We make building blocks for preschools, with our own tool room, machines and assembly line.
Teachers want a gear crane that children build from blocks and program themselves: a building kit robot that slews and luffs by motor, with a winch turned by hand.

1. Volume: 50,000 sets a year.
2. It must join our present blocks: studs 9.48 mm across and 4 mm high at 16 mm pitch, undersides that leave 9.4 mm for a stud, heights in steps of 8 mm, and 0.2 mm between neighbours.
3. It lifts 50 g at 110 mm or more from the slew axis, and does not tip over at any slew angle.
4. The boom luffs from level to at least 65° and slews through at least 150°. Each full powered move takes 2 s at most. With the boom up, the hook travels at least 100 mm.
5. Boom and load stay where they are stopped, also with the power off.
6. It stands on no more than 180 x 80 mm of table, is no higher than 230 mm with the boom up, and weighs 380 g at most.
7. It runs at 3.7 V from a rechargeable supply, for 2 hours with one motor working half of the time. It charges from USB-C at 5 V, and must not run while it charges.
8. It takes programs from our app by Bluetooth, notices things in front of it, and gives light and sound.
9. The same powered unit must also drive a two-wheeled vehicle in our other sets.
10. Children from four years up build it without tools. No pin or axle asks more than 30 N, in or out.
11. Children will twist the outputs and block the boom. Neither may break a drive.
12. Dry indoor use. EN 71-1 and EN 62115 apply, and the supply is reached only with a tool.
13. Factory cost: 25 US dollars a set at most. Pieces that also serve other sets are welcome.

# The design

**What 50 g at the end of a boom asks**

The boom has to follow the 16 mm grid. With the tip pulley seven holes out, its axis is 112 mm from the luff axis. The cord leaves 9.8 mm further out, so the reach is 122 mm. Six holes would give 106 mm, which is too short.

The worst case is the level boom. The load gives 0.49 N x 122 mm = 60 N mm. The boom, at an estimated 35 g and 55 mm, adds 19 N mm. The luff drive must therefore lift about 80 N mm.

The crane tips most easily over its long side. There the hook hangs about 93 mm beyond the base, and hook and boom together pull with about 5,700 g mm. Some 250 g of base, control block and turret sit 32 mm inside that edge and hold with 8,000 g mm. So a base of 160 x 64 mm is enough, with the control block at the far end from the boom.

**Keeping the boom clear of the cab**

The control block needs one output on each side, because a vehicle has a wheel on each side. Both lie level, while the slew axis is upright, so the slew must turn a corner.

The simplest way is to mesh an upright gear with the turret's gear. That puts the turret axis 40 mm from the cab. With the boom level, the winch's hand wheel reaches 68 mm from that axis at cab height, and would hit the windscreen as the boom swings back beside the cab. An idler moves the axis to 80 mm.

All three gears are alike: 25 teeth of module 1.6, with points that stand out along the axis. They mesh both side by side, at 40 mm centres, and at a right angle. Bevel and spur gears would need more moulds. A bush behind the upright gear keeps a child from pushing it out of mesh.

The turret axle runs in two block bores whose narrowest points are 15 mm apart. The boom's 80 N mm presses there with 5.3 N. At a friction of 0.3 this costs 2 x 5.3 x 0.3 x 4.7 = 15 N mm, where the slew drive gives 78.

**Luffing from the turret**

The luff motor could stand in the base, with a shaft up through the turret axle. Then every slew would also move the boom. I put the motor in a 32 mm block on the turret instead. Its cable and the cab limit the slew to 180°.

Beams have round holes and carry no torque. A cross beam with a keyed centre sits on the luff axle, and a pin 16 mm out drives the boom: 80 / 16 = 5 N.

**One drive, built three times**

Bought metal gearmotors would be quick to fit, but three in each set weigh on a 25 dollar target. A worm would hold the boom by itself, but wastes torque and takes a child's twist on its teeth. I choose a plain N20 motor and five moulded spur stages, the same in all three drives, so each gear mould makes 150,000 pieces a year.

The ratio is 43/9 x 32/10 x 33/9 x 32/10 x 25/8 = 561. At 14,500 rpm the output turns at about 26 rpm. At an estimated efficiency of 0.52 the torque is 0.34 N mm x 561 x 0.52 = 99 N mm, against 80 needed. The open gears take about a fifth of this on the slew.

The compound gears are acetal and run on two hardened pins 8.4 mm apart, of 2 and 1.5 mm. The motor's pinion is PA6, pressed on its knurled shaft. The hub turns in a plain greased bore of the ABS case, with 0.14 mm of play.

**When a child twists it**

The last wheel drives the hub through twelve face teeth with 45° flanks. A spring of 0.9 mm wire, pressed 2 mm, holds them together: 80,000 x 0.9⁴ x 2 / (8 x 6.8³ x 2) = 21 N. On the crests it gives 26 N, which at 4.7 mm is 122 N mm without friction. Friction raises the slip to about 200 N mm.

The motor drivers limit each motor to 0.36 A, or about 160 N mm at the output. So a blocked boom normally stalls the motor, and only a hand works the clutch. There are no end stops or position sensors. Moves are timed, and the controller cuts off a stalled motor.

**Winch, pins and hook**

The load asks 0.49 N x 9.8 mm = 4.8 N mm at the drum. A ratchet would need a pawl and a release. Instead the winch axle's slit tip presses outward in the upper beam and brakes with an estimated 14 N mm.

Pins and axles are acetal, because their fingers must spring again and again. One snap pin of 24 mm serves four places. In the two boom joints, which are only 16 mm thick, it stands 8.6 mm out at the back and can slide about 8 mm before its bead catches. That stays open: a 16 mm pin would cure it, unless you agree to the play.

**Power and senses in a 64 mm block**

The two drives lie side by side in the chassis. Between the foam on them and the board, 8.2 mm is left. Even AAA cells are too thick for that, so a pouch cell of 7 mm and 700 mAh goes there. With a motor at 0.23 A half of the time and 0.2 A for the electronics, it lasts 0.7 / 0.315 = 2.2 h.

The board is to carry Bluetooth, charger, drivers and lights, which aren't in the model yet. A speaker sounds down through the chassis. The power switch has its own latch, and a charging lead holds it off. Two ultrasonic transducers in a head on the roof look forward.

Motor block and head plug into 3.5 mm jack sockets, wired so that a plug in the wrong one does no harm. The turret cable has a loose loop behind the cab for the slew, and both cables have strain reliefs.

**What the moulds ask**

At 50,000 sets, injection moulding suits every plastic piece. Blocks are ABS with 1.4 mm walls and 0.6° of draft. The windscreen and light guide are PC, and the strain reliefs TPE. Side holes and sockets need slides, so most blocks have none.

The clutch spring is coiled and ground, its brass collar stamped and reamed, and the cell's foam die cut. Motors, steel pins, screws, cell, speaker, transducers, sockets and cord are bought.

**From line to playroom**

The gear case lies on its nose. The 1.5 mm pin is pressed in, hub and four gears drop in, then the plate is screwed on and the motor pressed in. Two drives, speaker, foam, cell and board go into the chassis, the leads are plugged in, and four screws close the cover. Their heads lie deep in the chassis' stud sockets, so the block is opened from below with a screwdriver. The cell then lies under the board, held by double-sided foam tape.

The child builds the base, sets the control block on it, builds cab and pedestal, then adds turret motor and boom, ties the hook on and plugs in two cables.

**Against the brief**

1. Volume: not shown; mould cavities and line time for 150,000 drives a year have to be worked out.
2. Blocks: met in size, with 9.48 mm studs at 16 mm and undersides for 9.4 mm; grip to be tested.
3. Load and reach: met by calculation, 50 g at 122 mm with a torque margin of 1.2. Tipping: met on estimated masses.
4. Motion: met, with 0 to 75° of luff in 0.5 s, 180° of slew in 1.2 s and 120 mm of hook travel with the boom at 60°. With the boom level, the table leaves the hook only about 25 mm. Hook and pulley pass the cab by an estimated 4 mm, to be tried.
5. Holding: to be tested. The level boom puts 80 / 561 x 0.52 = 0.074 N mm on the rotor, and its friction, from the free current, is about 0.095. This margin is thin: should the boom sink, the luff axle needs a brake. The winch's 14 N mm falls as its acetal creeps; what remains against 4.8 must be worked out.
6. Size: met, with 160 x 64 mm on the table and 203 mm high at 75°. Mass: an estimated 336 g, to be weighed.
7. Supply: 2.2 h calculated for a new cell, to be tested; a tenth of capacity lost leaves 2.0 h, so the electronics should draw less. USB-C: its socket has still to be modelled. No running on charge: laid down in the circuit, to be tested.
8. Sensing and sound: provided, to be tested. App and light: open until radio and lamps are placed.
9. Vehicle: it has its two opposite outputs; whether 99 N mm and 26 rpm suit it depends on its mass and wheels, which I need from you.
10. Tools: none needed. Pin forces: an estimated 20 N in and 25 N out, to be tested.
11. Abuse: to be tested. The clutch may slip anywhere from 0.16 to 0.30 N m as friction varies, so at the low end a stall can work it, and the current limit must come down. Built dry, it would lock, so the line must check its grease. Tooth strength at 0.30 N m is still to be calculated.
12. Tool access: met by four screws. Standards: to be tested.
13. Cost: not costed; it must be, against the 25 dollars, before release. Shared drives, moulded gears and repeated blocks serve it.

design.py (build123d, millimetres) builds the pieces and their assembly, and ends with product, the parts list, where each made piece names the folder of its shop programs. Its other words: bodies: what moves as one, the first standing still; joins: how the copies of a body hold; joints: a tree, each at 0 in the pose drawn; holds_by: the pair that keeps a setting, or hand, or load; stops: copies that meet at the end of a range; couples: gears, screws, belts and cables; cables: drawn only; order: each copy with the way it comes from, and how far; show: about six seconds of the product at work; carries: the load of its use; yearly: how many are made in a year; spec: the ratings, loads, sizes and flows of such a product; drives: what moves each axis; tools: tool points with their payload. Part 1 of 3:

FILE: design.py
"""Gear crane of a preschool block robot kit: it slews and luffs by motor, and its winch is turned by hand."""
from functools import cache
from math import acos, cos, degrees, pi, radians, sin, sqrt, tan

from build123d import *


# ---- The building system
PITCH = 16  # stud pitch of large building blocks
PLATE = 8
BRICK = 2 * PLATE
CUBE = 3 * PLATE
GAP = 0.2  # between neighbouring blocks
CORNER = 7.6
EDGE = 0.6  # radius of top edges
DRAFT, CORE_DRAFT = 0.6, 1  # degrees
SHUT_DRAFT = 3  # of steps and notches, beside which the mould's halves shut on each other
WALL = 1.4
ROOF = 1.5
RIB = 1.1
INSIDE_R, ROOT_R = 0.7, 0.35  # inside corners between walls, and at the roots of tubes and ribs
STUD_D = 9.48  # 0.08 more than the ribs and tubes leave it
STUD_H = 4
STUD_BORE = 7
STUD_ROOM = 4.7  # least depth of an underside
GRIP_D = 9.4  # what ribs and tubes leave for a stud
TUBE_D = PITCH - GRIP_D
TUBE_BORE = 4.4
CENTRE_TUBE_D = 13.22  # grips four studs
LEAD = 0.3  # lead-in of bores and shafts

# ---- Axles and their bores
AXLE_D = 9.4
AXLE_KEY = 2.3  # from the axis to the flanks of the four keyways
AXLE_BORE = 4.2
AXLE_CORE, TURRET_CORE = 3.6, 26  # bore from the tip of the longest axle
HEAD_D, HEAD_H = 12.2, 1.4
HEAD_GROOVE, HEAD_NOTCH = (6.4, 9, 0.6), 1  # inner and outer diameter, depth; width of the notch in its rim
SLIT_W, SLIT_L, SNAP_SLIT_L = 1.4, 8, 15  # slits of a plain axle, and of one with a bead
BEAD_D, BEAD_CREST, BEAD_PROUD = 10, 0.2, 0.6  # the tip stands so far out of its seat, for a thumb to push it back
BEAD_BACK, TIP_ANGLE = 30, 20  # cones to the axis: the bead lets go over the first, and every tip enters by the second
SPRUNG_D, SPRUNG_L, TIP_L = 9.5, 2, 1.2  # the slit tip, free; a tight bore presses it together
WAIST_D, BRAKE_D = 9.1, 9.6  # of the winch's axle
SHORT_AXLE, WINCH_AXLE, TURRET_AXLE = 24, 32, 56
BUSH_D = 11.8
TIGHT_BORE = 9.38
RUN_BORE = 9.6
KEY_PLAY = 0.04
SEAT_D = 12.6  # counterbore for a head or bead
SIDE_HOLE_Z = 16
SIDE_BOSS = 9.4  # from the cube's middle to the inner end of a side hole
SIDE_SEAT, SIDE_POCKET = 0.8, (10.4, 6.6, 3)  # depth of the ring; width, height and depth of the pocket over it

# ---- Roof and windscreen
NOSE_H = 5
NOSE_T = 1.8  # the slope's wall, measured upright
SCREEN_H = 32
SCREEN_WALL = 1.5
SCREEN_FLOOR = 6.2

# ---- Open gears, pulleys, beams and hook
PRESSURE_ANGLE = 20
MODULE = 1.6
BACKLASH = 0.3
CROWN_TEETH, WINCH_TEETH = 25, 20
CROWN_WEB, CROWN_RIM, CROWN_RIM_D, CROWN_TOOTH_H = 2, 3.4, 33.2, 7.6
CROWN_BEVEL = 1
CROWN_POINT = (18.9, 20.4, 1)  # inner and outer radius and thickness of a tooth's point
CROWN_RECESS = (16, 0.8)
WHEEL_HUB_D, WHEEL_DISH_D, WHEEL_WEB, WHEEL_BEVEL = 14.8, 24.4, 2, 2.6
PULLEY_D, PULLEY_CORE_D, PULLEY_W, PULLEY_FLANGE = 28, 17.6, 7.8, 1.6
PULLEY_RING = (15.6, 0.2)  # diameter and depth of the step round its seat
CORD_D = 2
CORD_R = (PULLEY_CORE_D + CORD_D) / 2
CORD_HOLE, CORD_HOLE_R = 2.4, 10.1
KNOT_D = 3.2
BEAM_W, BEAM_HOLES, BEAM_RING_D = 15.6, 5, 14.8
BEAM_POCKET = (6, 13.2, 3)
EYE_D, EYE_BORE, EYE_W = 11, 6.4, 5
HOOK_BAR, HOOK_R, HOOK_NECK_R, HOOK_DROP, HOOK_TIP = 3.2, 6.5, 2.5, 22, 190
HOOK_CUP_D, HOOK_CUP_TOP, HOOK_CUP_H = 12.6, 29, 6.4

# ---- Gates: where a neighbour is close, the vestige is sunk in a pocket or stands on a flat
GATE_POCKET, GATE_FLAT = (2, 0.4), 0.4  # diameter and depth; depth
GEAR_GATE_R, WHEEL_GATE_R = 3.6, 5.2  # from the axis of a compound gear and of the clutch wheel; of the winch wheel
CLUTCH_GATE_D = 1.1  # its pocket lies between the bore and the notches

# ---- Thread-forming screws, 2 mm
PILOT, PILOT_L, CLEAR, BOSS_D, WELL_D = 1.6, 6, 2.2, 4.2, 4.4

# ---- The drive; heights count from the motor's face, and the output's axis is the origin
MOTOR_D, MOTOR_FLATS, MOTOR_L = 12, 10, 15  # N20 motor
MOTOR_BOSS, MOTOR_BOSS_H, MOTOR_SHAFT, MOTOR_SHAFT_L = 4, 0.7, 1, 2.9
MOTOR_TAG, TAG = 3.6, (0.3, 1.5, 1.5)  # from the axis to each terminal; its thickness, width and length
MOTOR_OFF, CENTRES, LAY_ANGLE = 7.8, 8.4, 45  # to the motor, on -x, and to the lay pin
FINE_ANGLES, TIP_ROOM = (20, 22.5, 22.5, 22.5, 22.5), 0.25  # pressure angles; room under a tooth's tip, in modules
# Five stages give 561 to 1. Each has its centres, its module, and the teeth, shift and tip diameter of pinion and wheel; the shifts leave 0.06 of backlash.
# The contact ratio is over 1.3, and over 1.1 with all the play of pins and bearings.
# Teeth, pins, the hub's bearings and the clutch's flanks and guides are greased with a PAO grease with PTFE, made for ABS and acetal. The clutch must not be built dry.
STAGES = [(MOTOR_OFF, 0.3, (9, 0.3, 3.5), (43, -0.55, 13.25)),
          (CENTRES, 0.4, (10, 0.3, 5), (32, -0.5, 13.4)),
          (CENTRES, 0.4, (9, 0.3, 4.65), (33, -0.5, 13.7)),
          (CENTRES, 0.4, (10, 0.3, 5), (32, -0.5, 13.4)),
          (CENTRES, 0.5, (8, 0.4, 5.3), (25, -0.25, 13.6))]
PINION_W, WHEEL_WS, CLUTCH_W = 2, (1, 1, 1.2, 2.6), 6  # face widths
END_PLAY, FACE_GAP = 0.1, 0.2  # between hubs, and between faces that pass each other
HUB_PIN_D, HUB_PIN_L, LAY_PIN_D, LAY_PIN_L = 2, 18, 1.5, 16
PIN_PRESS, PIN_SLIP, PIN_RUN, PIN_LEAD = 0.02, 0.02, 0.06, 0.2  # under and over a pin's diameter; chamfer
PIN_WALL, LAY_PIN_Z = 1, 0.6  # round and under a pin's seat; the lay pin's foot
MOUNT_T, SLEEVE_L, SLEEVE_GRIP, SLEEVE_WALL = 1.1, 6, 2.5, 1.1  # only the sleeve's inner end grips, and has no draft
PINION_Z = MOTOR_SHAFT_L - PINION_W
WHEEL_ZS = [MOUNT_T + FACE_GAP + sum(w + FACE_GAP for w in WHEEL_WS[:k]) for k in range(5)]
COLLAR_Z = WHEEL_ZS[-1]
CLUTCH_TEETH, CLUTCH_LIFT, CLUTCH_RAMP, CLUTCH_CREST = 12, 0.5, 45, 0.6  # number, height, flank angle and top width of the face teeth
CLUTCH_RING, CLUTCH_POCKET, CLUTCH_WEB = (4.25, 5.15), 8.3, 1  # their inner and outer radius; the spring's room and what is left over it
CLUTCH_COLLAR_D, CLUTCH_COLLAR_T = 8.2, 1
SPRING_D, SPRING_WIRE, SPRING_COILS, SPRING_FREE = 7.7, 0.9, 2, 6.5  # its ends are closed and ground
CLUTCH_Z = COLLAR_Z + CLUTCH_LIFT
SPRING_Z = COLLAR_Z + CLUTCH_COLLAR_T
FLANGE_Z = CLUTCH_Z + CLUTCH_W
SPRING_L = FLANGE_Z - CLUTCH_WEB - SPRING_Z
SPINDLE_D, FLANGE_D, FLANGE_T, HUB_CORE = 5.4, 12.8, 1, 6
STUB_D, STUB_PLAY, STUB_OUT = 11.8, 0.14, 6.5  # at the flange; play in its bearing; how far it stands out of the control block
STUB_Z = FLANGE_Z + FLANGE_T
HUB_PIN_Z = STUB_Z - HUB_PIN_L
CHAMBER_R, CHAMBER_WALL, PINION_ROOM = 7.2, 1.2, 0.5
TRAY_Z, CHAMBER_Z = COLLAR_Z + END_PLAY, STUB_Z + END_PLAY  # ceilings over the fast gears and over the hub's flange
CASE_Z, NOSE_Z, NOSE_D = 17.7, 19.5, 15
EAR_R, EAR_SCREW, EAR_PEG = 9.6, -1.4, 2  # across and along the line from the hub to the lay pin, from its middle
PEG_D, PEG_L = 1.8, 2.5
PEG_PLAY, SLOT_PLAY, SLOT_TRAVEL = 0.2, 0.1, 0.4  # of a peg or dowel in its round hole; of the other one across and along its slot
GUARD_D, GUARD_H = 6.2, 1.9  # a collar round the upper screw's head keeps the cell off it
CASE_FLAT, CASE_GAP, FOOT_W = 7.05, 8, 15.4  # from the axis down to the chassis floor, which closes this gap under the wheels; width of the case there

# ---- Control block; heights count from its output axis
CONTROL = 4 * PITCH - GAP
CASE_WALL = 1.6
DECK_T, BELLY_W, FOOT_ROOM = 1.5, 33, 6.6
POST_XY, POST_D, POST_FLOOR = 24, 7, 1.8
BOARD_Z, BOARD_T = 15.3, 1.2
BOARD_W, BOARD_FRONT, BOARD_BACK, BOARD_CORNER = 58, -28.5, 28, 5.4
NOTCH_X, NOTCH_Y, NOTCH_R = 22, (-19, 13.5), 1  # the leads come up through it
BOARD_TOP = BOARD_Z + BOARD_T
STRIP_L, STRIP_H, STRIP_Z = 46, 1.4, 12
GUIDE_T, GUIDE_H = 1.3, 10
PORT_XS, PORT_Y = (16, 5.8), 30  # motor and sensor; their mouths
JACK_W, JACK_H, JACK_L, JACK_NOSE = 6, 5, 12, 2  # 3.5 mm jack socket, four poles
PLUG_PIN, PLUG_NECK, PLUG_GRIP = (3.5, 14), (4.5, 1.9), (7, 14)  # diameters and lengths of a 3.5 mm jack plug
USB_X, USB_W, USB_H = -4.7, 12.5, 6.6  # window for a USB-C plug's body of 12.35 x 6.5
BUTTON_X, BUTTON_D, BUTTON_PROUD, BUTTON_PLAY, BUTTON_TRAVEL = -18, 8, 0.2, 0.3, 0.2  # it stands out by its travel only, so that the wall takes a fall and not the switch
BUTTON_FLANGE, BUTTON_PIP = (8.6, 8.1, 1), (2.4, 0.8)
SWITCH_W, SWITCH_L, SWITCH_H, SWITCH_STEM = 4.5, 2.5, 3.3, 0.8
BUTTON_Z = BOARD_TOP + SWITCH_H / 2
SOCKET_X = NOTCH_X - 1  # mouths of the inner sockets
LEAD_SOCKETS = {"left motor": 10.3, "right motor": 3.2, "speaker": -3.9}  # y
LEAD_SOCKET = (5.7, 4.2, 4.1)  # 1.25 mm pitch, two ways
CELL_SOCKET, CELL_SOCKET_Y = (9.9, 5.5, 7.6), -13.2  # 2 mm pitch, three ways
CRIMP_L = 1.2  # what stands out of a socket
CELL_T, CELL_W, CELL_L, CELL_BOARD = 7, 20, 51.5, 4.5  # 702050 pouch
PAD, PAD_CORNER = (18, 34, 1), 2
PAD_Z = MOTOR_FLATS / 2 + SLEEVE_WALL
SPEAKER, SPEAKER_Y = (15, 11, 3.5), -23

# ---- Motor block; z runs from its underside to its output, y downward
BLOCK = 2 * PITCH - GAP
BLOCK_BASE, BLOCK_SHELL, BLOCK_L = 6, 30.6, 32
BLOCK_WALL = 1.5
BLOCK_MOTOR_Z = BLOCK_SHELL - TRAY_Z
BLOCK_SCREW, BLOCK_POST_D, POST_RIBS, COLUMN_D, DOWEL_D = 9.8, 4, 5.6, 6.6, 4  # in two corners
NOSE_RIBS = 16
SOCKET_D, SOCKET_DEPTH, SOCKET_SEAT = 12.4, 7, (11.6, 0.8)
OUTLET_ANGLE = 25  # the cable leaves this far above level
CABLE_D = 3.5
RELIEF_D, RELIEF_HOLE, RELIEF_L, RELIEF_FLANGE = 4.8, 4.6, 2.7, (6.4, 1.2)

# ---- Sensor head; z runs from its face to its back, y downward
FACE_W, FACE_H, FACE_R, HEAD_L, HEAD_BACK_R = 39.6, 24, 8, 31, 3
FACE_RIM, FACE_T = 1.1, 1.6
HEAD_STUD_Z = 20
EYE_X, BEZEL_D, BEZEL_MOUTH = 9.75, 15.4, 13
BEZEL_SHOULDER, BEZEL_TUBE = 16.7, 12.4
SONAR_D, SONAR_L, SONAR_Z = 9.9, 7, 2.5
SONAR_PINS, SONAR_HOLE = 5, 0.9
SENSOR_BOARD, SENSOR_BOARD_R = (35, 19.6, 1), 5.6
SENSOR_Z = SONAR_Z + SONAR_L
HEAD_SCREWS = ((0, -7), (0, 4))
HEAD_OUTLET, HEAD_HOLE, HEAD_RELIEF = (-9, -3.5), 7.4, (7.6, 9.6)  # the lead's jack plug passes the hole; neck and flange of its relief
HEAD_SOCKET, HEAD_SOCKET_AT = (8.2, 4.2, 4.1), (-9, -6)  # 1.25 mm pitch, four ways

# ---- Where things stand
MID_Y = 2 * PITCH
CAB_X = 2 * PITCH
OUTPUT_Z = PLATE + BRICK + PLATE
CAB_FLOOR = OUTPUT_Z + CUBE
CAB_TOP = CAB_FLOOR + 2 * BRICK
SLEW_X = 9 * PITCH
IDLER_X = SLEW_X - MODULE * CROWN_TEETH
UPRIGHT_X = 77  # back of the upright gear
LUFF_Z = 81
BOOM_ANGLE = 60
BOOM_Y = 62  # front of the lower beam
WINCH_HOLE, PULLEY_HOLE = 3, 7
HOOK_HANG = 35  # from the pulley's axis to the hook's eye
HOOK_TURN = 20

SLOPE, SHUT_SLOPE = tan(radians(DRAFT)), tan(radians(SHUT_DRAFT))
UP = (Align.CENTER, Align.CENTER, Align.MIN)


# ======== Outlines and features that many pieces share
def polar(r, angle):
    return r * cos(radians(angle)), r * sin(radians(angle))


def oblong(w, l, r=0, at=(0, 0)):
    with BuildSketch() as outline:
        with Locations(at):
            RectangleRounded(w, l, r) if r else Rectangle(w, l)
    return outline.sketch


def arch(w, below, above=0, flare=0):
    """Round at the top, about (0, above), and square at the bottom, where each side stands out by flare."""
    with BuildSketch() as outline:
        with BuildLine():
            Polyline((-w / 2, above), (-w / 2 - flare, -below), (w / 2 + flare, -below), (w / 2, above))
            ThreePointArc((w / 2, above), (0, above + w / 2), (-w / 2, above))
        make_face()
    return outline.sketch


def drafted(outline, z0, z1, lean=DRAFT):
    """The outline at z0, drawn to z1 and narrowing on the way."""
    with BuildPart() as prism:
        extrude(Pos(0, 0, z0) * outline, abs(z1 - z0), dir=(0, 0, z1 - z0))
        if lean:
            sides = [f for f in prism.faces() if abs(f.normal_at().Z) < 0.5]
            draft(sides, Plane((0, 0, z0), z_dir=(0, 0, z1 - z0)), lean)
    return prism.part


def turned(*profile):
    """A solid of revolution about z, from (radius, z) corners."""
    with BuildPart() as solid:
        with BuildSketch(Plane.XZ):
            with BuildLine():
                Polyline(*profile, close=True)
            make_face()
        revolve(axis=Axis.Z)
    return solid.part


@cache
def rod(d, z0, z1, lean=DRAFT):
    """Diameter d at z0, narrowing toward z1; it widens if lean is negative."""
    return turned((0, z0), (d / 2, z0), (d / 2 - abs(z1 - z0) * tan(radians(lean)), z1), (0, z1))


def stud_places(nx, ny):
    return [((i - (nx - 1) / 2) * PITCH, (j - (ny - 1) / 2) * PITCH) for i in range(nx) for j in range(ny)]


@cache
def stud():
    with BuildPart() as part:
        add(rod(STUD_D, 0, STUD_H, CORE_DRAFT))
        fillet(part.edges().sort_by(Axis.Z)[-1], 0.4)
    return part.part


@cache
def stud_bore(through):
    """A blind one has a rounded floor."""
    with BuildPart() as part:
        add(rod(STUD_BORE, STUD_H, -through, CORE_DRAFT))
        if not through:
            fillet(part.edges().sort_by(Axis.Z)[0], ROOT_R)
    return part.part


def add_studs(places, z, through=ROOF):
    """Hollow studs on the face at z; their bores go so far into it."""
    with Locations(*[(x, y, z) for x, y in places]):
        add(stud())
        add(stud_bore(through), mode=Mode.SUBTRACT)


@cache
def grip_rib(w, l, depth):
    """A rib that hangs from a ceiling at this depth, w by l at its foot."""
    return drafted(oblong(w + 2 * depth * SLOPE, l + 2 * depth * SLOPE), depth, 0)


@cache
def underside(nx, ny, depth, tubes=True, back=0, square=(), over=None):
    """The room under a block: what its walls, ribs and tubes leave. It may reach further to the back, be square at its front (-1) or back (1), and end under a slope."""
    places, reach = stud_places(nx, ny), 5
    x1, y1 = places[-1]
    between = stud_places(nx - 1, ny) + stud_places(nx, ny - 1) if tubes else []
    grip, tie = (GRIP_D + reach) / 2, (TUBE_D + TUBE_BORE) / 4 + reach / 2  # from the wall, ribs reach the studs and tie the tubes between them
    rows = lambda n: [((k - n + 1) * PITCH / 2, tie if k % 2 else grip) for k in range(0, 2 * n - 1, 1 if tubes else 2)]
    with BuildSketch() as plan:
        add(oblong(nx * PITCH - GAP - 2 * WALL, ny * PITCH - GAP - 2 * WALL + back, at=(0, back / 2)))
        for side, end in ((-1, 0), (1, -1)):
            fillet(plan.vertices().group_by(Axis.Y)[end], 2 * INSIDE_R if side in square else CORNER - WALL)
    with BuildPart() as ribs:
        with Locations(*[(side * (x1 + off), y) for y, off in rows(ny) for side in (-1, 1)]):
            add(grip_rib(reach, RIB, depth + 1))
        with Locations(*[(x, side * (y1 + off)) for x, off in rows(nx) for side in (-1, 1)]):
            add(grip_rib(RIB, reach, depth + 1))
    tube = rod(TUBE_D, 0, depth + 1, -DRAFT) - rod(TUBE_BORE, 0, depth + 1)
    with BuildPart() as room:
        add(drafted(plan.sketch, 0, depth))
        if over:
            add(over, mode=Mode.SUBTRACT)
        ceiling = lambda: room.faces().filter_by(GeomType.PLANE).filter_by(lambda f: f.normal_at().Z > 0.5).edges()
        fillet(ceiling(), INSIDE_R)
        add([*ribs.solids(), *[Pos(place) * tube for place in between]], mode=Mode.SUBTRACT)
        fillet([*ceiling(), *[e for e in room.edges(Select.NEW) if e.center().Z > LEAD]], ROOT_R)
    return room.part


def footprint(nx, ny, inset=0):
    return oblong(nx * PITCH - GAP - 2 * inset, ny * PITCH - GAP - 2 * inset, CORNER - inset)


def blank(nx, ny, height):
    with BuildPart() as part:
        add(drafted(footprint(nx, ny), 0, height))
        fillet(part.edges().group_by(Axis.Z)[-1], EDGE)
    return part.part


@cache
def block(nx, ny, height):
    with BuildPart() as part:
        add(blank(nx, ny, height))
        add(underside(nx, ny, height - ROOF), mode=Mode.SUBTRACT)
        add_studs(stud_places(nx, ny), height)
    return part.part


def keyed(d, key):
    """A circle less four square keyways on its diagonals."""
    with BuildSketch() as outline:
        Circle(d / 2)
        with GridLocations(2 * key + d, 2 * key + d, 2, 2):
            Rectangle(d, d, mode=Mode.SUBTRACT)
    return outline.sketch


@cache
def keyed_bore(z0, z1):
    return drafted(keyed(TIGHT_BORE, AXLE_KEY + KEY_PLAY), z0, z1, 0)


def keyed_socket(top, floor):
    """A blind keyed bore; with its draft it grips the springy tip of an axle."""
    ease = 0.7 * (top - floor) * SLOPE
    return drafted(keyed(TIGHT_BORE + 2 * ease, AXLE_KEY + KEY_PLAY + ease), top, floor)


def mouth(d, z, way, size=LEAD):
    """The lead-in of a bore that runs from z up (way 1) or down (way -1)."""
    return turned((0, z), (d / 2 + size, z), (d / 2 - size, z + 2 * way * size), (0, z + 2 * way * size))


def add_seats(bore, z0, z1, depth=HEAD_H, lead=LEAD):
    """Counterbores for a head or a bead at both ends of a bore, each with a lead-in."""
    for z, way in ((z0, 1), (z1, -1)):
        add(rod(SEAT_D, z, z + way * depth), mode=Mode.SUBTRACT)
        add(mouth(bore, z + way * depth, way, lead), mode=Mode.SUBTRACT)


def add_pin_hole(d, z0, z1, lead=PIN_LEAD, lean=0):
    """A hole with a lead-in at z0."""
    add(rod(d, z0, z1, lean), mode=Mode.SUBTRACT)
    add(mouth(d, z0, 1 if z1 > z0 else -1, lead), mode=Mode.SUBTRACT)


def add_gate_flat(d, z0, z1):
    """A flat on the +x side of a rim, which leaves room for the gate's vestige."""
    add(drafted(oblong(2 * GATE_FLAT, d, at=(d / 2, 0)), z0, z1, 0), mode=Mode.SUBTRACT)


# ======== Blocks
def make_base_plate():
    return block(6, 4, PLATE)


def make_wide_plate():
    return block(2, 4, PLATE)


def make_narrow_plate():
    return block(1, 4, PLATE)


def make_long_brick():
    return block(4, 1, BRICK)


def make_short_brick():
    return block(1, 2, BRICK)


def make_side_stud_brick():
    with BuildPart() as part:
        add(block(1, 2, BRICK))
        with Locations(*[Location((PITCH / 2, y, BRICK / 2), (0, 90, 0)) for _, y in stud_places(1, 2)]):
            add(rod(STUD_D, 0, -0.5, 0))
            add(stud())
            add(rod(STUD_BORE, STUD_H, 0, CORE_DRAFT), mode=Mode.SUBTRACT)
    return part.part


def bearing_block(height, tube_z):
    """A 2 x 2 block whose central tube grips the studs and is a bearing for an axle."""
    with BuildPart() as part:
        add(blank(2, 2, height))
        add(underside(2, 2, height - ROOF, tubes=False), mode=Mode.SUBTRACT)
        add(rod(CENTRE_TUBE_D + 2 * tube_z * SLOPE, tube_z, height - ROOF, -DRAFT))
        fillet(part.edges(Select.LAST).group_by(Axis.Z)[-1], ROOT_R)
        add_studs(stud_places(2, 2), height)
        for end, way in ((tube_z, 1), (height, -1)):  # the bore is narrowest halfway
            add(rod(RUN_BORE, (tube_z + height) / 2, end, -DRAFT), mode=Mode.SUBTRACT)
            add(mouth(RUN_BORE + (height - tube_z) * SLOPE, end, way), mode=Mode.SUBTRACT)
    return part.part


def make_bearing_plate():
    return bearing_block(PLATE, 0)


def cube_middle():
    """The room between the inner ends of the side holes."""
    return drafted(oblong(*[2 * (SIDE_BOSS + SIDE_HOLE_Z * SLOPE)] * 2), 0, CUBE)


def make_cube():
    face, (wide, high, deep), rise = PITCH - GAP / 2, SIDE_POCKET, CUBE - ROOF - SIDE_HOLE_Z
    sides = [Rot(0, 0, angle) * Location((0, 0, SIDE_HOLE_Z), (90, 0, 0)) for angle in range(0, 360, 90)]
    with BuildSketch() as pocket:
        with Locations((0, high / 2)):
            Rectangle(wide, high)
        Circle(RUN_BORE / 2 + 1.1, mode=Mode.SUBTRACT)
    with BuildPart() as bosses:
        with Locations(*[side * Rot(0, 0, 180) for side in sides]):
            add(drafted(arch(SEAT_D, rise, flare=2 * rise * SLOPE), face - WALL / 2, SIDE_BOSS - 1, 0))
        add(cube_middle(), mode=Mode.SUBTRACT)
    with BuildPart() as part:
        add(bearing_block(CUBE, HEAD_H + 2 * END_PLAY))
        add(bosses.part)
        with Locations(*sides):
            add(rod(RUN_BORE, SIDE_BOSS - 0.5, face, -DRAFT), mode=Mode.SUBTRACT)
            add(rod(SEAT_D, face, face - SIDE_SEAT), mode=Mode.SUBTRACT)
            add(drafted(pocket.sketch, face, face - deep, 0), mode=Mode.SUBTRACT)
    return part.part


def over_slope(drop=0):
    """All that lies over the roof's slope, lowered by drop."""
    front, ridge = -1.5 * PITCH, -PITCH / 2
    rise = (BRICK - NOSE_H) / PITCH
    with BuildPart() as wedge:
        with BuildSketch(Plane.YZ):
            Polygon((front - 1, NOSE_H - rise - drop), (ridge + 4, BRICK + 4 * rise - drop), (front - 1, BRICK + 4 * rise), align=None)
        extrude(amount=3 * PITCH, both=True)
    return wedge.part


def roof_step():
    """What the roof leaves free for the plate under its rear."""
    y = -PITCH / 2
    with BuildPart() as step:
        with BuildSketch(Plane.YZ):
            Polygon((y - PLATE * SHUT_SLOPE, 0), (3 * PITCH, 0), (3 * PITCH, PLATE), (y, PLATE), align=None)
        extrude(amount=4 * PITCH, both=True)
    return step.part


def make_roof():
    with BuildPart() as part:
        add(drafted(footprint(4, 3), 0, BRICK))
        add(over_slope(), mode=Mode.SUBTRACT)
        fillet([e for f in part.faces() if f.normal_at().Z > 0.5 for e in f.edges()], EDGE)
        add(roof_step(), mode=Mode.SUBTRACT)
        with Locations((0, -PITCH)):
            add(underside(4, 1, BRICK - ROOF, square=(1,), over=Pos(0, PITCH) * over_slope(NOSE_T)), mode=Mode.SUBTRACT)
        with Locations((0, PITCH / 2, PLATE)):
            add(underside(4, 2, PLATE - ROOF, square=(-1,)), mode=Mode.SUBTRACT)
        add_studs([(x, y + PITCH / 2) for x, y in stud_places(4, 2)], BRICK)
    return part.part


def screen_plan(half, front, back, r, lean=0):
    """Rounded at the front, and wider by lean on each side at the back."""
    with BuildSketch() as plan:
        Polygon((-half, front), (half, front), (half + lean, back), (-half - lean, back), align=None)
        fillet(plan.vertices().group_by(Axis.Y)[0], r)
    return plan.sketch


SCREEN_STUDS = [(x, y) for x, y in stud_places(4, 2) if y < 0 or abs(x) > PITCH]


def make_windscreen():
    half, deep = 2 * PITCH - GAP / 2, PITCH - GAP / 2
    lean, top = 2 * PITCH * SLOPE, SCREEN_H - ROOF
    with BuildPart() as cabin:
        add(drafted(screen_plan(half - SCREEN_WALL - lean / 2, SCREEN_WALL - deep, PITCH + 1, CORNER - SCREEN_WALL, lean), 0, SCREEN_H))
        with BuildSketch(Plane.YZ):
            Polygon((-PITCH, SCREEN_FLOOR + lean), (PITCH, SCREEN_FLOOR), (PITCH, top), (-PITCH, top - lean), align=None)
        extrude(amount=half, both=True, mode=Mode.INTERSECT)
        fillet([e for f in cabin.faces() if abs(f.normal_at().Z) > 0.5 for e in f.edges() if e.center().Y < deep], INSIDE_R)
    with BuildPart() as part:
        add(drafted(screen_plan(half, -deep, deep, CORNER), 0, SCREEN_H))
        add(cabin.part, mode=Mode.SUBTRACT)
        add(drafted(screen_plan(PITCH, -GAP / 2, PITCH, 1, lean / 2), 0, SCREEN_H, 0), mode=Mode.SUBTRACT)
        with Locations((0, -PITCH / 2)):
            add(underside(4, 1, STUD_ROOM, square=(1,)), mode=Mode.SUBTRACT)
        with Locations(*[p for p in SCREEN_STUDS if p[1] > 0]):
            add(underside(1, 1, STUD_ROOM, square=(-1, 1)), mode=Mode.SUBTRACT)
        add_studs(SCREEN_STUDS, SCREEN_H, through=0)
    return part.part


# ======== Gears
def half_tooth(r, module, teeth, shift, backlash, pressure=PRESSURE_ANGLE):
    """Half the angle that an involute tooth takes at radius r, in degrees."""
    alpha, pitch_r = radians(pressure), module * teeth / 2
    there = acos(min(1, pitch_r * cos(alpha) / r))
    thick = module * (pi / 2 + 2 * shift * tan(alpha)) - backlash / 2
    return degrees(thick / (2 * pitch_r) + tan(alpha) - alpha - tan(there) + there)


@cache
def gear_outline(centres, module, gear, mate, pressure):
    """Involute teeth with round roots, the first on +x."""
    teeth, shift, tip_d = gear
    root = centres - mate[2] / 2 - TIP_ROOM * module
    foot = root + TIP_ROOM * module
    flank = [(r, half_tooth(r, module, teeth, shift, 0, pressure)) for r in (foot + (tip_d / 2 - foot) * k / 5 for k in range(6))]
    step = 360 / teeth
    with BuildSketch() as outline:
        with BuildLine():
            for k in range(teeth):
                rising, falling = ([polar(r, k * step + side * a) for r, a in flank] for side in (-1, 1))
                Spline(*rising)
                Line(rising[-1], falling[-1])
                Spline(*falling[::-1])
                ThreePointArc(falling[0], polar(root, (k + 0.5) * step), polar(foot, (k + 1) * step - flank[0][1]))
        make_face()
    return outline.sketch


def pinion_outline(stage):
    return gear_outline(*STAGES[stage], FINE_ANGLES[stage])


def wheel_outline(stage):
    centres, module, pinion, wheel = STAGES[stage]
    return gear_outline(centres, module, wheel, pinion, FINE_ANGLES[stage])


def tooth_section(z, *stations):
    """One tooth across its axis at z, through three (radius, half thickness) stations."""
    with BuildSketch(Plane.XY.offset(z)) as section:
        with BuildLine():
            ThreePointArc(*[(r, -w) for r, w in stations])
            Line((stations[-1][0], -stations[-1][1]), stations[-1])
            ThreePointArc(*stations[::-1])
            Line(stations[0], (stations[0][0], -stations[0][1]))
        make_face()
    return section.sketch


def full_tooth(teeth, thinner=0, shorter=0):
    pitch_r = MODULE * teeth / 2
    radii = (pitch_r - 1.7 * MODULE, pitch_r, pitch_r + 0.95 * MODULE)
    return [(r - shorter * k / 2, r * radians(half_tooth(r, MODULE, teeth, 0, BACKLASH)) - thinner) for k, r in enumerate(radii)]


def make_crown_gear():
    """Spur teeth whose points stand out along the axis, so that it also meshes at a right angle."""
    root_d, (inner, outer, point) = MODULE * (CROWN_TEETH - 2.3), CROWN_POINT
    with BuildPart() as tooth:
        loft([tooth_section(0, *full_tooth(CROWN_TEETH, 0.25, 0.9)),
              tooth_section(CROWN_BEVEL, *full_tooth(CROWN_TEETH)),
              tooth_section(CROWN_RIM, *full_tooth(CROWN_TEETH, 0.06, 0.06)),
              tooth_section(CROWN_TOOTH_H, (inner, 0.4 * point), ((inner + outer) / 2, point / 2), (outer, 0.3 * point))], ruled=True)
    with BuildPart() as part:
        add(turned((0, 0), (root_d / 2 - 0.1, 0), (root_d / 2, CROWN_BEVEL), (root_d / 2 - 0.1, CROWN_RIM), (CROWN_RIM_D / 2, CROWN_RIM), (CROWN_RIM_D / 2 - 0.1, CROWN_WEB),
                   (SEAT_D / 2 + 0.1, CROWN_WEB), (SEAT_D / 2, PLATE), (0, PLATE)))
        with PolarLocations(0, CROWN_TEETH):
            add(tooth.part)
        add(rod(CROWN_RECESS[0], 0, CROWN_RECESS[1], 20), mode=Mode.SUBTRACT)
        add(keyed_bore(0, PLATE), mode=Mode.SUBTRACT)
        add(mouth(TIGHT_BORE, CROWN_RECESS[1], 1), mode=Mode.SUBTRACT)
        add(mouth(TIGHT_BORE, PLATE, -1), mode=Mode.SUBTRACT)
    return part.part


def make_winch_wheel():
    """A gear with teeth bevelled on both sides, here the winch's hand wheel."""
    half, root_r = PLATE / 2, MODULE * (WINCH_TEETH - 2.5) / 2
    with BuildPart() as tooth:
        steps = [(half - 0.3, 0.35, 2.6), (half - WHEEL_BEVEL, 0.04, 0.04)]
        loft([tooth_section(z, *full_tooth(WINCH_TEETH, thinner, shorter)) for z, thinner, shorter in [(-z, t, s) for z, t, s in steps] + [(0, 0, 0)] + steps[::-1]], ruled=True)
    with BuildPart() as part:
        side = [(0, half), (WHEEL_HUB_D / 2, half), (WHEEL_HUB_D / 2 + 0.1, WHEEL_WEB / 2), (WHEEL_DISH_D / 2 - 0.2, WHEEL_WEB / 2), (WHEEL_DISH_D / 2, half), (root_r - 0.2, half)]
        add(turned(*side, (root_r, 0), *[(r, -z) for r, z in side[::-1]]))
        with PolarLocations(0, WINCH_TEETH):
            add(tooth.part)
        add(keyed_bore(-half, half), mode=Mode.SUBTRACT)
        add_seats(TIGHT_BORE, -half, half)
        with Locations((*polar(WHEEL_GATE_R, 45), half - HEAD_H)):  # over a key, on the drum's side
            add(rod(GATE_POCKET[0], 0, -GATE_POCKET[1], 30), mode=Mode.SUBTRACT)
    return part.part


# ======== Boom
def sheave():
    half, r = PULLEY_W / 2, PULLEY_D / 2
    side = [(0, half), (r - 0.4, half), (r, half - 0.4), (r, half - PULLEY_FLANGE + 0.3), (PULLEY_CORE_D / 2 + 0.6, half - PULLEY_FLANGE - 0.2), (PULLEY_CORE_D / 2, half - PULLEY_FLANGE - 0.8)]
    return turned(*side, *[(r, -z) for r, z in side[::-1]])


def make_pulley():
    with BuildPart() as part:
        add(sheave())
        Cylinder(RUN_BORE / 2, PULLEY_W, mode=Mode.SUBTRACT)
        add_seats(RUN_BORE, -PULLEY_W / 2, PULLEY_W / 2, HEAD_H - END_PLAY, LEAD / 2)
        add(rod(PULLEY_RING[0], -PULLEY_W / 2, PULLEY_RING[1] - PULLEY_W / 2, 30), mode=Mode.SUBTRACT)
    return part.part


def make_drum():
    with BuildPart() as part:
        add(sheave())
        add(keyed_bore(-PULLEY_W / 2, PULLEY_W / 2), mode=Mode.SUBTRACT)
        add_seats(TIGHT_BORE, -PULLEY_W / 2, PULLEY_W / 2, HEAD_H - END_PLAY)
        with Locations((CORD_HOLE_R, 0)):  # the cord is knotted through it
            add(rod(CORD_HOLE, -PULLEY_W / 2, 0), mode=Mode.SUBTRACT)
    return part.part


def make_collar():
    with BuildPart() as part:
        add(turned((0, -PLATE / 2), (BEAM_W / 2 - 0.1, -PLATE / 2), (BEAM_W / 2, 0), (BEAM_W / 2 - 0.1, PLATE / 2), (0, PLATE / 2)))
        fillet([e for e in part.edges().filter_by(GeomType.CIRCLE) if abs(e.center().Z) > 1], 0.4)
        add(keyed_bore(-PLATE / 2, PLATE / 2), mode=Mode.SUBTRACT)
        add_seats(TIGHT_BORE, -PLATE / 2, PLATE / 2)
    return part.part


def make_bush():
    """It stands between the upright gear and the hub, so that the gear can't be pushed out of mesh."""
    length = UPRIGHT_X + CROWN_RECESS[1] - CAB_X - CONTROL / 2 - STUB_OUT
    with BuildPart() as part:
        add(rod(BUSH_D, 0, length))
        add(rod(RUN_BORE + 2 * length * SLOPE, 0, length), mode=Mode.SUBTRACT)
    return part.part


def beam_body(outline, holes, pockets):
    """A beam, parted halfway, with round holes and a pocket on each side between two holes."""
    long, wide, deep = BEAM_POCKET
    with BuildSketch() as pocket:
        Rectangle(long, wide)
        with GridLocations(PITCH, 0, 2, 1):
            Circle(BEAM_RING_D / 2, mode=Mode.SUBTRACT)
    with BuildPart() as part:
        for way in (-1, 1):
            add(drafted(outline, 0, way * PLATE / 2))
        with Locations(*pockets):
            for way in (-1, 1):
                add(drafted(pocket.sketch, way * PLATE / 2, way * (PLATE / 2 - deep), 0), mode=Mode.SUBTRACT)
        with Locations(*holes):
            Cylinder(TIGHT_BORE / 2, PLATE, mode=Mode.SUBTRACT)
            add_seats(TIGHT_BORE, -PLATE / 2, PLATE / 2)
    return part.part


def make_beam():
    span = (BEAM_HOLES - 1) * PITCH
    with BuildSketch() as outline:
        with Locations((span / 2, 0)):
            SlotCenterToCenter(span, BEAM_W)
    return beam_body(outline.sketch, [(k * PITCH, 0) for k in range(BEAM_HOLES)], [((k + 0.5) * PITCH, 0) for k in range(BEAM_HOLES - 1)])


def make_cross_beam():
    with BuildSketch() as outline:
        for angle in (0, 90):
            SlotCenterToCenter(2 * PITCH, BEAM_W, rotation=angle)
        fillet([v for v in outline.vertices() if abs(v.X) < PITCH / 2 and abs(v.Y) < PITCH / 2], 1.5)
    arms = range(0, 360, 90)
    with BuildPart() as part:
        add(beam_body(outline.sketch, [polar(PITCH, a) for a in arms], [Rot(0, 0, a) * Pos(PITCH / 2, 0) for a in arms]))
        add(keyed_bore(-PLATE / 2, PLATE / 2), mode=Mode.SUBTRACT)
        add_seats(TIGHT_BORE, -PLATE / 2, PLATE / 2)
    return part.part


def nose(d, start, end):
    """The cone by which a tip of diameter d enters a bore."""
    return (d / 2, start), (d / 2 - (end - start) * tan(radians(TIP_ANGLE)), end)


def bead(d, length):
    """The end of a shank of diameter d. Its four fingers close by 0.3 in a tight bore, at 25 MPa: it goes in with 20 N, and comes out with 25 N, or with 15 N from a running bore."""
    on_cone = lambda across: length - HEAD_H + (across - AXLE_D) / 2 / tan(radians(BEAD_BACK))
    return (d / 2, on_cone(d)), (BEAD_D / 2, on_cone(BEAD_D)), *nose(BEAD_D, on_cone(BEAD_D) + BEAD_CREST, length + BEAD_PROUD)


def axle(length, tip, slit=SLIT_L, core=0):
    """A hollow axle with a head at z = 0, four keyways and a tip, given as (radius, z) corners, that two slits make springy."""
    r = AXLE_D / 2
    with BuildPart() as part:
        add(turned((0, 0), (HEAD_D / 2 - LEAD, 0), (HEAD_D / 2, LEAD), (HEAD_D / 2, HEAD_H - 0.05), (r, HEAD_H), *tip, (0, length)))
        add_gate_flat(HEAD_D, 0, HEAD_H)
        with Locations((0, 0, HEAD_H)), GridLocations(2 * AXLE_KEY + r, 2 * AXLE_KEY + r, 2, 2):
            Box(r, r, length, align=UP, mode=Mode.SUBTRACT)
        for w, l in ((SLIT_W, HEAD_D), (HEAD_D, SLIT_W)):
            add(drafted(oblong(w, l), length, length - slit), mode=Mode.SUBTRACT)
        add(rod(AXLE_BORE, 0, length - max(core, slit) - WALL), mode=Mode.SUBTRACT)
        if core:
            add(rod(AXLE_CORE, length, length - core), mode=Mode.SUBTRACT)
    return part.part


def socket_axle(length, core=0):
    band = length - TIP_L - SPRUNG_L
    return axle(length, [(AXLE_D / 2, band - 1), (SPRUNG_D / 2, band), *nose(SPRUNG_D, length - TIP_L, length)], core=core)


def make_snap_pin():
    inner, outer, deep = HEAD_GROOVE
    with BuildPart() as part:
        add(axle(SHORT_AXLE + BEAD_PROUD, bead(AXLE_D, SHORT_AXLE), SNAP_SLIT_L))
        add(turned((inner / 2, 0), (outer / 2, 0), (outer / 2 - 0.1, deep), (inner / 2 + 0.1, deep)), mode=Mode.SUBTRACT)
        with GridLocations(0, (outer + HEAD_D) / 2, 1, 2):
            Box(HEAD_NOTCH, HEAD_D - outer, deep, align=UP, mode=Mode.SUBTRACT)
    return part.part


def make_short_axle():
    return socket_axle(SHORT_AXLE)


def make_turret_axle():
    return socket_axle(TURRET_AXLE, TURRET_CORE)


def make_winch_axle():
    """Its waist runs free in the lower beam; in the upper one its sprung tip is a brake, and its bead holds it in."""
    band = WINCH_AXLE - HEAD_H - SPRUNG_L
    waist = [(AXLE_D / 2, 2 * PLATE), (WAIST_D / 2, 2 * PLATE + 0.6), (WAIST_D / 2, band - 1), (BRAKE_D / 2, band)]
    return axle(WINCH_AXLE + BEAD_PROUD, [*waist, *bead(BRAKE_D, WINCH_AXLE)], SNAP_SLIT_L)


def make_hook():
    """It lies in the xy plane, hangs along -y from its eye, and ends in a socket for a stud."""
    bend = degrees(acos(HOOK_NECK_R / (HOOK_R + HOOK_NECK_R)))
    neck = (0, sqrt((HOOK_R + HOOK_NECK_R) ** 2 - HOOK_NECK_R ** 2) - HOOK_DROP)
    on_bow = lambda angle: Vector(0, -HOOK_DROP) + Vector(polar(HOOK_R, angle))
    with BuildPart() as bar:
        with BuildLine() as path:
            shank = Line((0, -EYE_BORE / 2 - 1), neck)
            TangentArc(neck, on_bow(bend), tangent=(0, -1))
            ThreePointArc(on_bow(bend), on_bow(-60), on_bow(HOOK_TIP - 360))
        with BuildSketch(Plane(shank @ 0, z_dir=shank % 0)):
            Circle(HOOK_BAR / 2)
        sweep(path=path.line)
        fillet(bar.faces().filter_by(GeomType.PLANE).sort_by(Axis.X)[0].edges(), 0.4 * HOOK_BAR)
    with BuildPart() as cup:
        Cylinder(HOOK_CUP_D / 2, HOOK_CUP_H, align=UP)
        fillet(cup.edges().sort_by(Axis.Z)[0], 1)
    with BuildPart() as part:
        add(turned((EYE_BORE / 2, 0), (EYE_BORE / 2 + 0.1, -EYE_W / 2), (EYE_D / 2 - 0.1, -EYE_W / 2), (EYE_D / 2, 0), (EYE_D / 2 - 0.1, EYE_W / 2), (EYE_BORE / 2 + 0.1, EYE_W / 2)))
        fillet([e for e in part.edges().filter_by(GeomType.CIRCLE) if abs(e.center().Z) > 1], 0.7)
        add(bar.part)
        with Locations(Location((0, -HOOK_CUP_TOP, 0), (90, 0, 0))):
            add(cup.part)
            add(rod(GRIP_D, HOOK_CUP_H, HOOK_CUP_H - STUD_ROOM), mode=Mode.SUBTRACT)
        with Locations(Rot(-90, 0, 0)):  # for the cord
            add(rod(CORD_HOLE, EYE_D / 2 + 0.1, 0), mode=Mode.SUBTRACT)
    return part.part


def make_knot():
    with BuildPart() as part:
        Sphere(KNOT_D / 2)
    return part.part


def make_winding():
    """Two turns of cord on the drum; the end is knotted through its flange."""
    with BuildPart() as part:
        with BuildSketch(Plane.XZ):
            with Locations((CORD_R, 0)):
                SlotOverall(2 * CORD_D, CORD_D, rotation=90)
        revolve(axis=Axis.Z)
        with Locations((CORD_HOLE_R, 0)):
            add(rod(CORD_D - 0.8, 0, -PULLEY_W / 2, 0))
            with Locations((0, 0, -PULLEY_W / 2 - 1.1)):
                add(make_knot())
    return part.part


# ======== The drive, three times
def motor_outline(more=0):
    """The flats face along y."""
    with BuildSketch() as outline:
        Circle(MOTOR_D / 2 + more)
        Rectangle(2 * MOTOR_D, MOTOR_FLATS + 2 * more, mode=Mode.INTERSECT)
    return outline.sketch


def make_motor():
    with BuildPart() as part:
        extrude(motor_outline(), -MOTOR_L)
        chamfer(part.edges().group_by(Axis.Z)[-1], LEAD)
        add(rod(MOTOR_BOSS, -MOTOR_L - MOTOR_BOSS_H, MOTOR_BOSS_H, 0))
        with Locations((0, 0, -MOTOR_L)), GridLocations(2 * MOTOR_TAG, 0, 2, 1):  # terminals
            Box(*TAG, align=(Align.CENTER, Align.CENTER, Align.MAX))
        add(rod(MOTOR_SHAFT + 0.04, MOTOR_BOSS_H, 1 - MOTOR_L, 0), mode=Mode.SUBTRACT)
    return part.part


def make_motor_shaft():
    return rod(MOTOR_SHAFT, 1.02 - MOTOR_L, MOTOR_SHAFT_L, 0)


def make_pinion():
    with BuildPart() as part:
        extrude(pinion_outline(0), PINION_W)
        add_pin_hole(MOTOR_SHAFT - PIN_PRESS, 0, PINION_W, PIN_LEAD / 2)
    return part.part


def compound_gear(stage, pin):
    """The wheel of this stage and the pinion of the next; it ends at the next thing on its pin."""
    length = [*WHEEL_ZS, FLANGE_Z][stage + 2] - WHEEL_ZS[stage] - END_PLAY
    with BuildPart() as part:
        extrude(wheel_outline(stage), WHEEL_WS[stage])
        extrude(pinion_outline(stage + 1), length)
        add_pin_hole(pin + PIN_RUN, length, 0, PIN_LEAD / 2)
        with Locations((GEAR_GATE_R, 0)):
            add(rod(GATE_POCKET[0], 0, GATE_POCKET[1], 30), mode=Mode.SUBTRACT)
    return part.part


def make_first_gear():
    return compound_gear(0, HUB_PIN_D)


def make_second_gear():
    return compound_gear(1, LAY_PIN_D)


def make_middle_gear():
    return compound_gear(2, HUB_PIN_D)


def make_last_gear():
    return compound_gear(3, LAY_PIN_D)


def clutch_tooth(play=0):
    """A face tooth on +x that hangs from z = 0, or the notch that it rests in."""
    (inner, outer), deep = CLUTCH_RING, CLUTCH_LIFT + play
    base = CLUTCH_CREST / 2 + CLUTCH_LIFT / tan(radians(CLUTCH_RAMP)) + play / 5
    top = base - deep / tan(radians(CLUTCH_RAMP))
    with BuildPart() as tooth:
        with BuildSketch(Plane.YZ.offset(inner - play)):
            Polygon((-top, -deep), (top, -deep), (base, 0), (-base, 0), align=None)
        extrude(amount=outer - inner + 2 * play)
    return tooth.part


def make_clutch_wheel():
    """The spring holds it on the hub's face teeth. At about 0.2 N m it slides back along its pinion, climbs their flanks and skips."""
    with BuildPart() as part:
        extrude(wheel_outline(4), CLUTCH_W)
        add(rod(CLUTCH_POCKET, 0, CLUTCH_W - CLUTCH_WEB), mode=Mode.SUBTRACT)
        add(mouth(CLUTCH_POCKET, 0, 1, PIN_LEAD / 2), mode=Mode.SUBTRACT)
        add_pin_hole(SPINDLE_D + PIN_RUN, CLUTCH_W, 0)
        with Locations((0, 0, CLUTCH_W)), PolarLocations(0, CLUTCH_TEETH):
            add(clutch_tooth(0.05), mode=Mode.SUBTRACT)
        with Locations(polar(GEAR_GATE_R, 180 / CLUTCH_TEETH)):
            add(rod(CLUTCH_GATE_D, CLUTCH_W, CLUTCH_W - GATE_POCKET[1], 20), mode=Mode.SUBTRACT)
    return part.part


def make_clutch_spring():
    with BuildPart() as part:
        Cylinder(SPRING_D / 2, SPRING_L, align=UP)
        Cylinder(SPRING_D / 2 - SPRING_WIRE, SPRING_L, align=UP, mode=Mode.SUBTRACT)
    return part.part


def make_clutch_collar():
    """Pressed on the hub's pin, it seats the spring and centres the open end of the clutch wheel."""
    with BuildPart() as part:
        Cylinder(CLUTCH_COLLAR_D / 2, CLUTCH_COLLAR_T, align=UP)
        Cylinder((HUB_PIN_D - PIN_PRESS) / 2, CLUTCH_COLLAR_T, align=UP, mode=Mode.SUBTRACT)
    return part.part


def hub(end):
    """The axle that ends in its socket stands on the floor, one plate deep."""
    floor, r_end = end - PLATE, STUB_D / 2 - (end - STUB_Z) * SLOPE
    r_spindle = SPINDLE_D / 2 - (FLANGE_Z - SPRING_Z) * SLOPE
    with BuildPart() as part:
        add(turned((0, SPRING_Z), (r_spindle - LEAD, SPRING_Z), (r_spindle, SPRING_Z + LEAD), (SPINDLE_D / 2, FLANGE_Z), (FLANGE_D / 2, FLANGE_Z), (FLANGE_D / 2, STUB_Z),
                   (STUB_D / 2, STUB_Z), (r_end, end - LEAD), (r_end - LEAD, end), (0, end)))
        with Locations((0, 0, FLANGE_Z)), PolarLocations(0, CLUTCH_TEETH):
            add(clutch_tooth())
        add_gate_flat(FLANGE_D, FLANGE_Z, STUB_Z)
        add(keyed_socket(end, floor), mode=Mode.SUBTRACT)
        add(mouth(TIGHT_BORE + 0.1, end, -1, 0.2), mode=Mode.SUBTRACT)
        if floor > STUB_Z + 1:
            add(rod(HUB_CORE, floor, STUB_Z), mode=Mode.SUBTRACT)
        add_pin_hole(HUB_PIN_D - PIN_PRESS, SPRING_Z, floor)
    return part.part


def make_output_hub():
    return hub(NOSE_Z + STUB_OUT)


def make_luff_hub():
    return hub(STUB_Z + PLATE)


def steel_pin(d, length):
    r = d / 2
    return turned((0, 0), (r - PIN_LEAD, 0), (r, PIN_LEAD), (r, length - PIN_LEAD), (r - PIN_LEAD, length), (0, length))


def make_lay_pin():
    return steel_pin(LAY_PIN_D, LAY_PIN_L)


def make_hub_pin():
    return steel_pin(HUB_PIN_D, HUB_PIN_L)

def make_screw(length):  # thread-forming, 2 mm
    with BuildPart() as part:
        add(turned((0, -length), (0.2, -length), (1, 1.6 - length), (1, 0), (1.9, 0), (1.9, 0.95), (1.3, 1.65), (0, 1.65)))
        with Locations((0, 0, 0.9)):
            for angle in (0, 90):
                Box(2, 0.5, 1, rotation=(0, 0, angle), align=UP, mode=Mode.SUBTRACT)
    return part.part


def make_short_screw():
    return make_screw(6)


def make_long_screw():
    return make_screw(8)


LAY, MOTOR_AT = polar(CENTRES, LAY_ANGLE), (-MOTOR_OFF, 0)


def beside_line(along):
    """Two places across the line from the hub to the lay pin, opposite each other about its middle."""
    return [(Rot(0, 0, LAY_ANGLE) * Pos(CENTRES / 2 + side * along, -side * EAR_R)).position for side in (1, -1)]


EARS, PEGS = beside_line(EAR_SCREW), beside_line(EAR_PEG)


def link(a, b, w):
    with BuildSketch() as outline:
        SlotCenterPoint((Vector(a) + Vector(b)) / 2, b, w)
    return outline.sketch


def tray_plan(wall=0):
    """Round the wheels on both pins."""
    return link((0, 0), LAY, 2 * (CHAMBER_R + wall))


def tower_plan(wall=0):
    """Round the clutch wheel and its pinion."""
    with BuildSketch() as outline:
        Circle(CHAMBER_R - 0.1 + wall)
        add(link((0, 0), LAY, STAGES[-1][2][2] + 2 * (PINION_ROOM + wall)))
    return outline.sketch


def bay_plan(wall=0):
    """Round the motor's pinion."""
    return link((0, 0), MOTOR_AT, STAGES[0][2][2] + 2 * (PINION_ROOM + wall))


def ear_plans():
    return [link(ear, peg, BOSS_D + 0.2) for ear, peg in zip(EARS, PEGS)]


def foot_plan(w):
    return oblong(w, 2 * CASE_FLAT, at=(0, -CASE_FLAT))


def below_floor():
    """All that lies under the chassis floor, which a drive's underside leaves by its draft."""
    return drafted(oblong(CONTROL, PITCH, at=(0, -CASE_FLAT - PITCH / 2)), MOUNT_T, NOSE_Z, -DRAFT) + drafted(oblong(CONTROL, PITCH, at=(0, -CASE_FLAT - PITCH / 2)), MOUNT_T, -SLEEVE_L, -DRAFT)


def case_windows():
    """The gaps in the gear case's underside, under the wheels and under the hub's flange; each widens toward the open face."""
    ledge = FLANGE_Z + FACE_GAP
    return [drafted(oblong(w, 4, at=(0, -CASE_FLAT)), top, MOUNT_T, -SHUT_DRAFT) for w, top in ((CASE_GAP, ledge), (CASE_GAP / 2, CHAMBER_Z))]


def add_peg_holes(places, d, z0, z1):
    """For two pegs of diameter d, with lead-ins at z0: a round hole, and a slot that points at the lay pin. So the pegs and that pin go in together however the mouldings shrink."""
    hole, slot = (Vector(place) for place in places)
    half, into = (Vector(LAY) - slot).normalized() * SLOT_TRAVEL / 2, 2 * PIN_LEAD if z1 > z0 else -2 * PIN_LEAD
    with Locations(hole):
        add_pin_hole(d + PEG_PLAY, z0, z1, lean=DRAFT)
    add(drafted(link(slot - half, slot + half, d + SLOT_PLAY), z0, z1), mode=Mode.SUBTRACT)
    add(drafted(link(slot - half, slot + half, d + SLOT_PLAY + 2 * PIN_LEAD), z0, z0 + into, 45), mode=Mode.SUBTRACT)


def add_tower_room(nose):
    """The room of the output stage, the hub's front bearing and the seat of the lay pin."""
    ledge = FLANGE_Z + FACE_GAP
    add(drafted(tower_plan(), TRAY_Z, ledge), mode=Mode.SUBTRACT)
    add(rod(FLANGE_D + 0.5, ledge, CHAMBER_Z), mode=Mode.SUBTRACT)
    add(rod(STUB_D + STUB_PLAY, CHAMBER_Z, nose), mode=Mode.SUBTRACT)
    add(mouth(STUB_D + STUB_PLAY, CHAMBER_Z, 1, 0.1), mode=Mode.SUBTRACT)
    with Locations(LAY):
        add(rod(LAY_PIN_D + 1.3, FLANGE_Z, ledge, 0))
        add_pin_hole(LAY_PIN_D - PIN_PRESS, FLANGE_Z, LAY_PIN_Z + LAY_PIN_L)


def make_gear_case():
    """Open below, where the chassis closes it; its nose fills the arch in the control block's side."""
    roof, bay = TRAY_Z + CHAMBER_WALL, MOTOR_SHAFT_L + PINION_ROOM
    with BuildPart() as part:
        for outline in (tray_plan(CHAMBER_WALL), *ear_plans()):
            add(drafted(outline, MOUNT_T, roof))
        add(drafted(bay_plan(CHAMBER_WALL), MOUNT_T, bay + CHAMBER_WALL))
        add(drafted(tower_plan(CHAMBER_WALL), roof, CASE_Z))
        add(drafted(foot_plan(FOOT_W), MOUNT_T, CASE_Z))
        add(drafted(arch(NOSE_D, 2 * CASE_FLAT, flare=-2 * CASE_FLAT * SHUT_SLOPE), CASE_Z, NOSE_Z))
        add(below_floor(), mode=Mode.SUBTRACT)
        add(drafted(tray_plan(), MOUNT_T, TRAY_Z), mode=Mode.SUBTRACT)
        add(drafted(bay_plan(), MOUNT_T, bay), mode=Mode.SUBTRACT)
        add(case_windows(), mode=Mode.SUBTRACT)
        add_tower_room(NOSE_Z)
        with Locations(*EARS):
            add_pin_hole(PILOT + 0.05, MOUNT_T, MOUNT_T + PILOT_L, lean=DRAFT)
        add_peg_holes(PEGS, PEG_D, MOUNT_T, MOUNT_T + PILOT_L)
    return part.part


def motor_grip():
    """The inner end of the sleeve's bore; its corner is rounded within the edge of the motor's can."""
    with BuildPart() as room:
        extrude(motor_outline(-PIN_PRESS), -SLEEVE_GRIP)
        fillet(room.edges().group_by(Axis.Z)[-1], LEAD)
    return room.part


def add_motor_seat(turn):
    """The sleeve that grips the motor, the hub's rear bearing and the seat of the lay pin."""
    on_motor = Pos(*MOTOR_AT) * Rot(0, 0, turn)
    lay_top, lay_floor, hub_top, hub_floor = WHEEL_ZS[1] - END_PLAY, LAY_PIN_Z - 2 * END_PLAY, WHEEL_ZS[0] - END_PLAY, HUB_PIN_Z - END_PLAY
    with Locations(on_motor):
        add(drafted(motor_outline(SLEEVE_WALL), MOUNT_T, -SLEEVE_L))
    add(rod(HUB_PIN_D + 2.4 * PIN_WALL, hub_top, hub_floor - PIN_WALL))
    with Locations(LAY):
        with Locations(polar(0.6, LAY_ANGLE)):  # off centre, to clear the first wheel
            add(rod(BOSS_D, MOUNT_T, lay_top))
        add(rod(LAY_PIN_D + 2 * PIN_WALL, 0, lay_floor - PIN_WALL))
        add_pin_hole(LAY_PIN_D + PIN_SLIP, lay_top, lay_floor, LEAD)
    add_pin_hole(HUB_PIN_D + PIN_RUN, hub_top, hub_floor, LEAD)
    with Locations(on_motor):
        add(motor_grip(), mode=Mode.SUBTRACT)
        add(drafted(motor_outline(-PIN_PRESS), -SLEEVE_GRIP, -SLEEVE_L, -DRAFT), mode=Mode.SUBTRACT)
        add(drafted(motor_outline(-PIN_PRESS), LEAD - SLEEVE_L, -SLEEVE_L, -45), mode=Mode.SUBTRACT)
        add_pin_hole(MOTOR_BOSS + 2 * PIN_SLIP, 0, MOUNT_T, lean=DRAFT)


def make_motor_plate():
    """Two pegs lead it onto the lay pin, and the one in the case's slot sets its angle; the board holds its lug down."""
    lug = oblong(6, 4, 1, (LAY[0], BOARD_Z - END_PLAY - 2))
    with BuildPart() as part:
        for outline in (tray_plan(CHAMBER_WALL), *ear_plans(), foot_plan(FOOT_W), lug):
            add(drafted(outline, MOUNT_T, 0))
        add(below_floor(), mode=Mode.SUBTRACT)
        with Locations(EARS[1]):
            add(rod(GUARD_D, MOUNT_T, -GUARD_H))
            add(rod(WELL_D - 0.3, 0, -GUARD_H, -DRAFT), mode=Mode.SUBTRACT)
        add_motor_seat(0)
        with Locations(*[Pos(peg) * Pos(0, 0, MOUNT_T) for peg in PEGS]):
            add(turned((0, 0), (PEG_D / 2, 0), (PEG_D / 2 - (PEG_L - LEAD) * SLOPE, PEG_L - LEAD), (PEG_D / 2 - LEAD, PEG_L), (0, PEG_L)))
        with Locations(*EARS):
            add(rod(CLEAR, 0, MOUNT_T, 0), mode=Mode.SUBTRACT)
    return part.part


# ======== Motor block
BLOCK_POSTS = [(side * BLOCK_SCREW, -side * BLOCK_SCREW) for side in (-1, 1)]
BLOCK_INNER = BLOCK / 2 - BLOCK_SHELL * SLOPE - BLOCK_WALL
COLUMN_FLOOR = MOUNT_T + POST_FLOOR  # under the screws' heads
LID_NOSE_Z = STUB_Z + PLATE - 0.4
OUTLET = Pos(CORNER - BLOCK / 2, CORNER - BLOCK / 2, BLOCK_BASE + RELIEF_D / 2) * Rot(0, 0, OUTLET_ANGLE) * Rot(0, -90, 0)  # z points out along the cable


def make_motor_carrier():
    """It shuts the gears off from the motor's room. The lid's two hollow dowels lead it onto the lay pin and set its angle; the screws clamp it between lid and base."""
    half = MOTOR_OFF + MOTOR_FLATS / 2 + SLEEVE_WALL
    with BuildPart() as part:
        add(drafted(oblong(2 * half, 2 * half - GATE_FLAT, CORNER - BLOCK / 2 + half, (0, GATE_FLAT / 2)), MOUNT_T, 0))
        add_motor_seat(90)
        add_peg_holes(BLOCK_POSTS, DOWEL_D, MOUNT_T, 0)
    return part.part
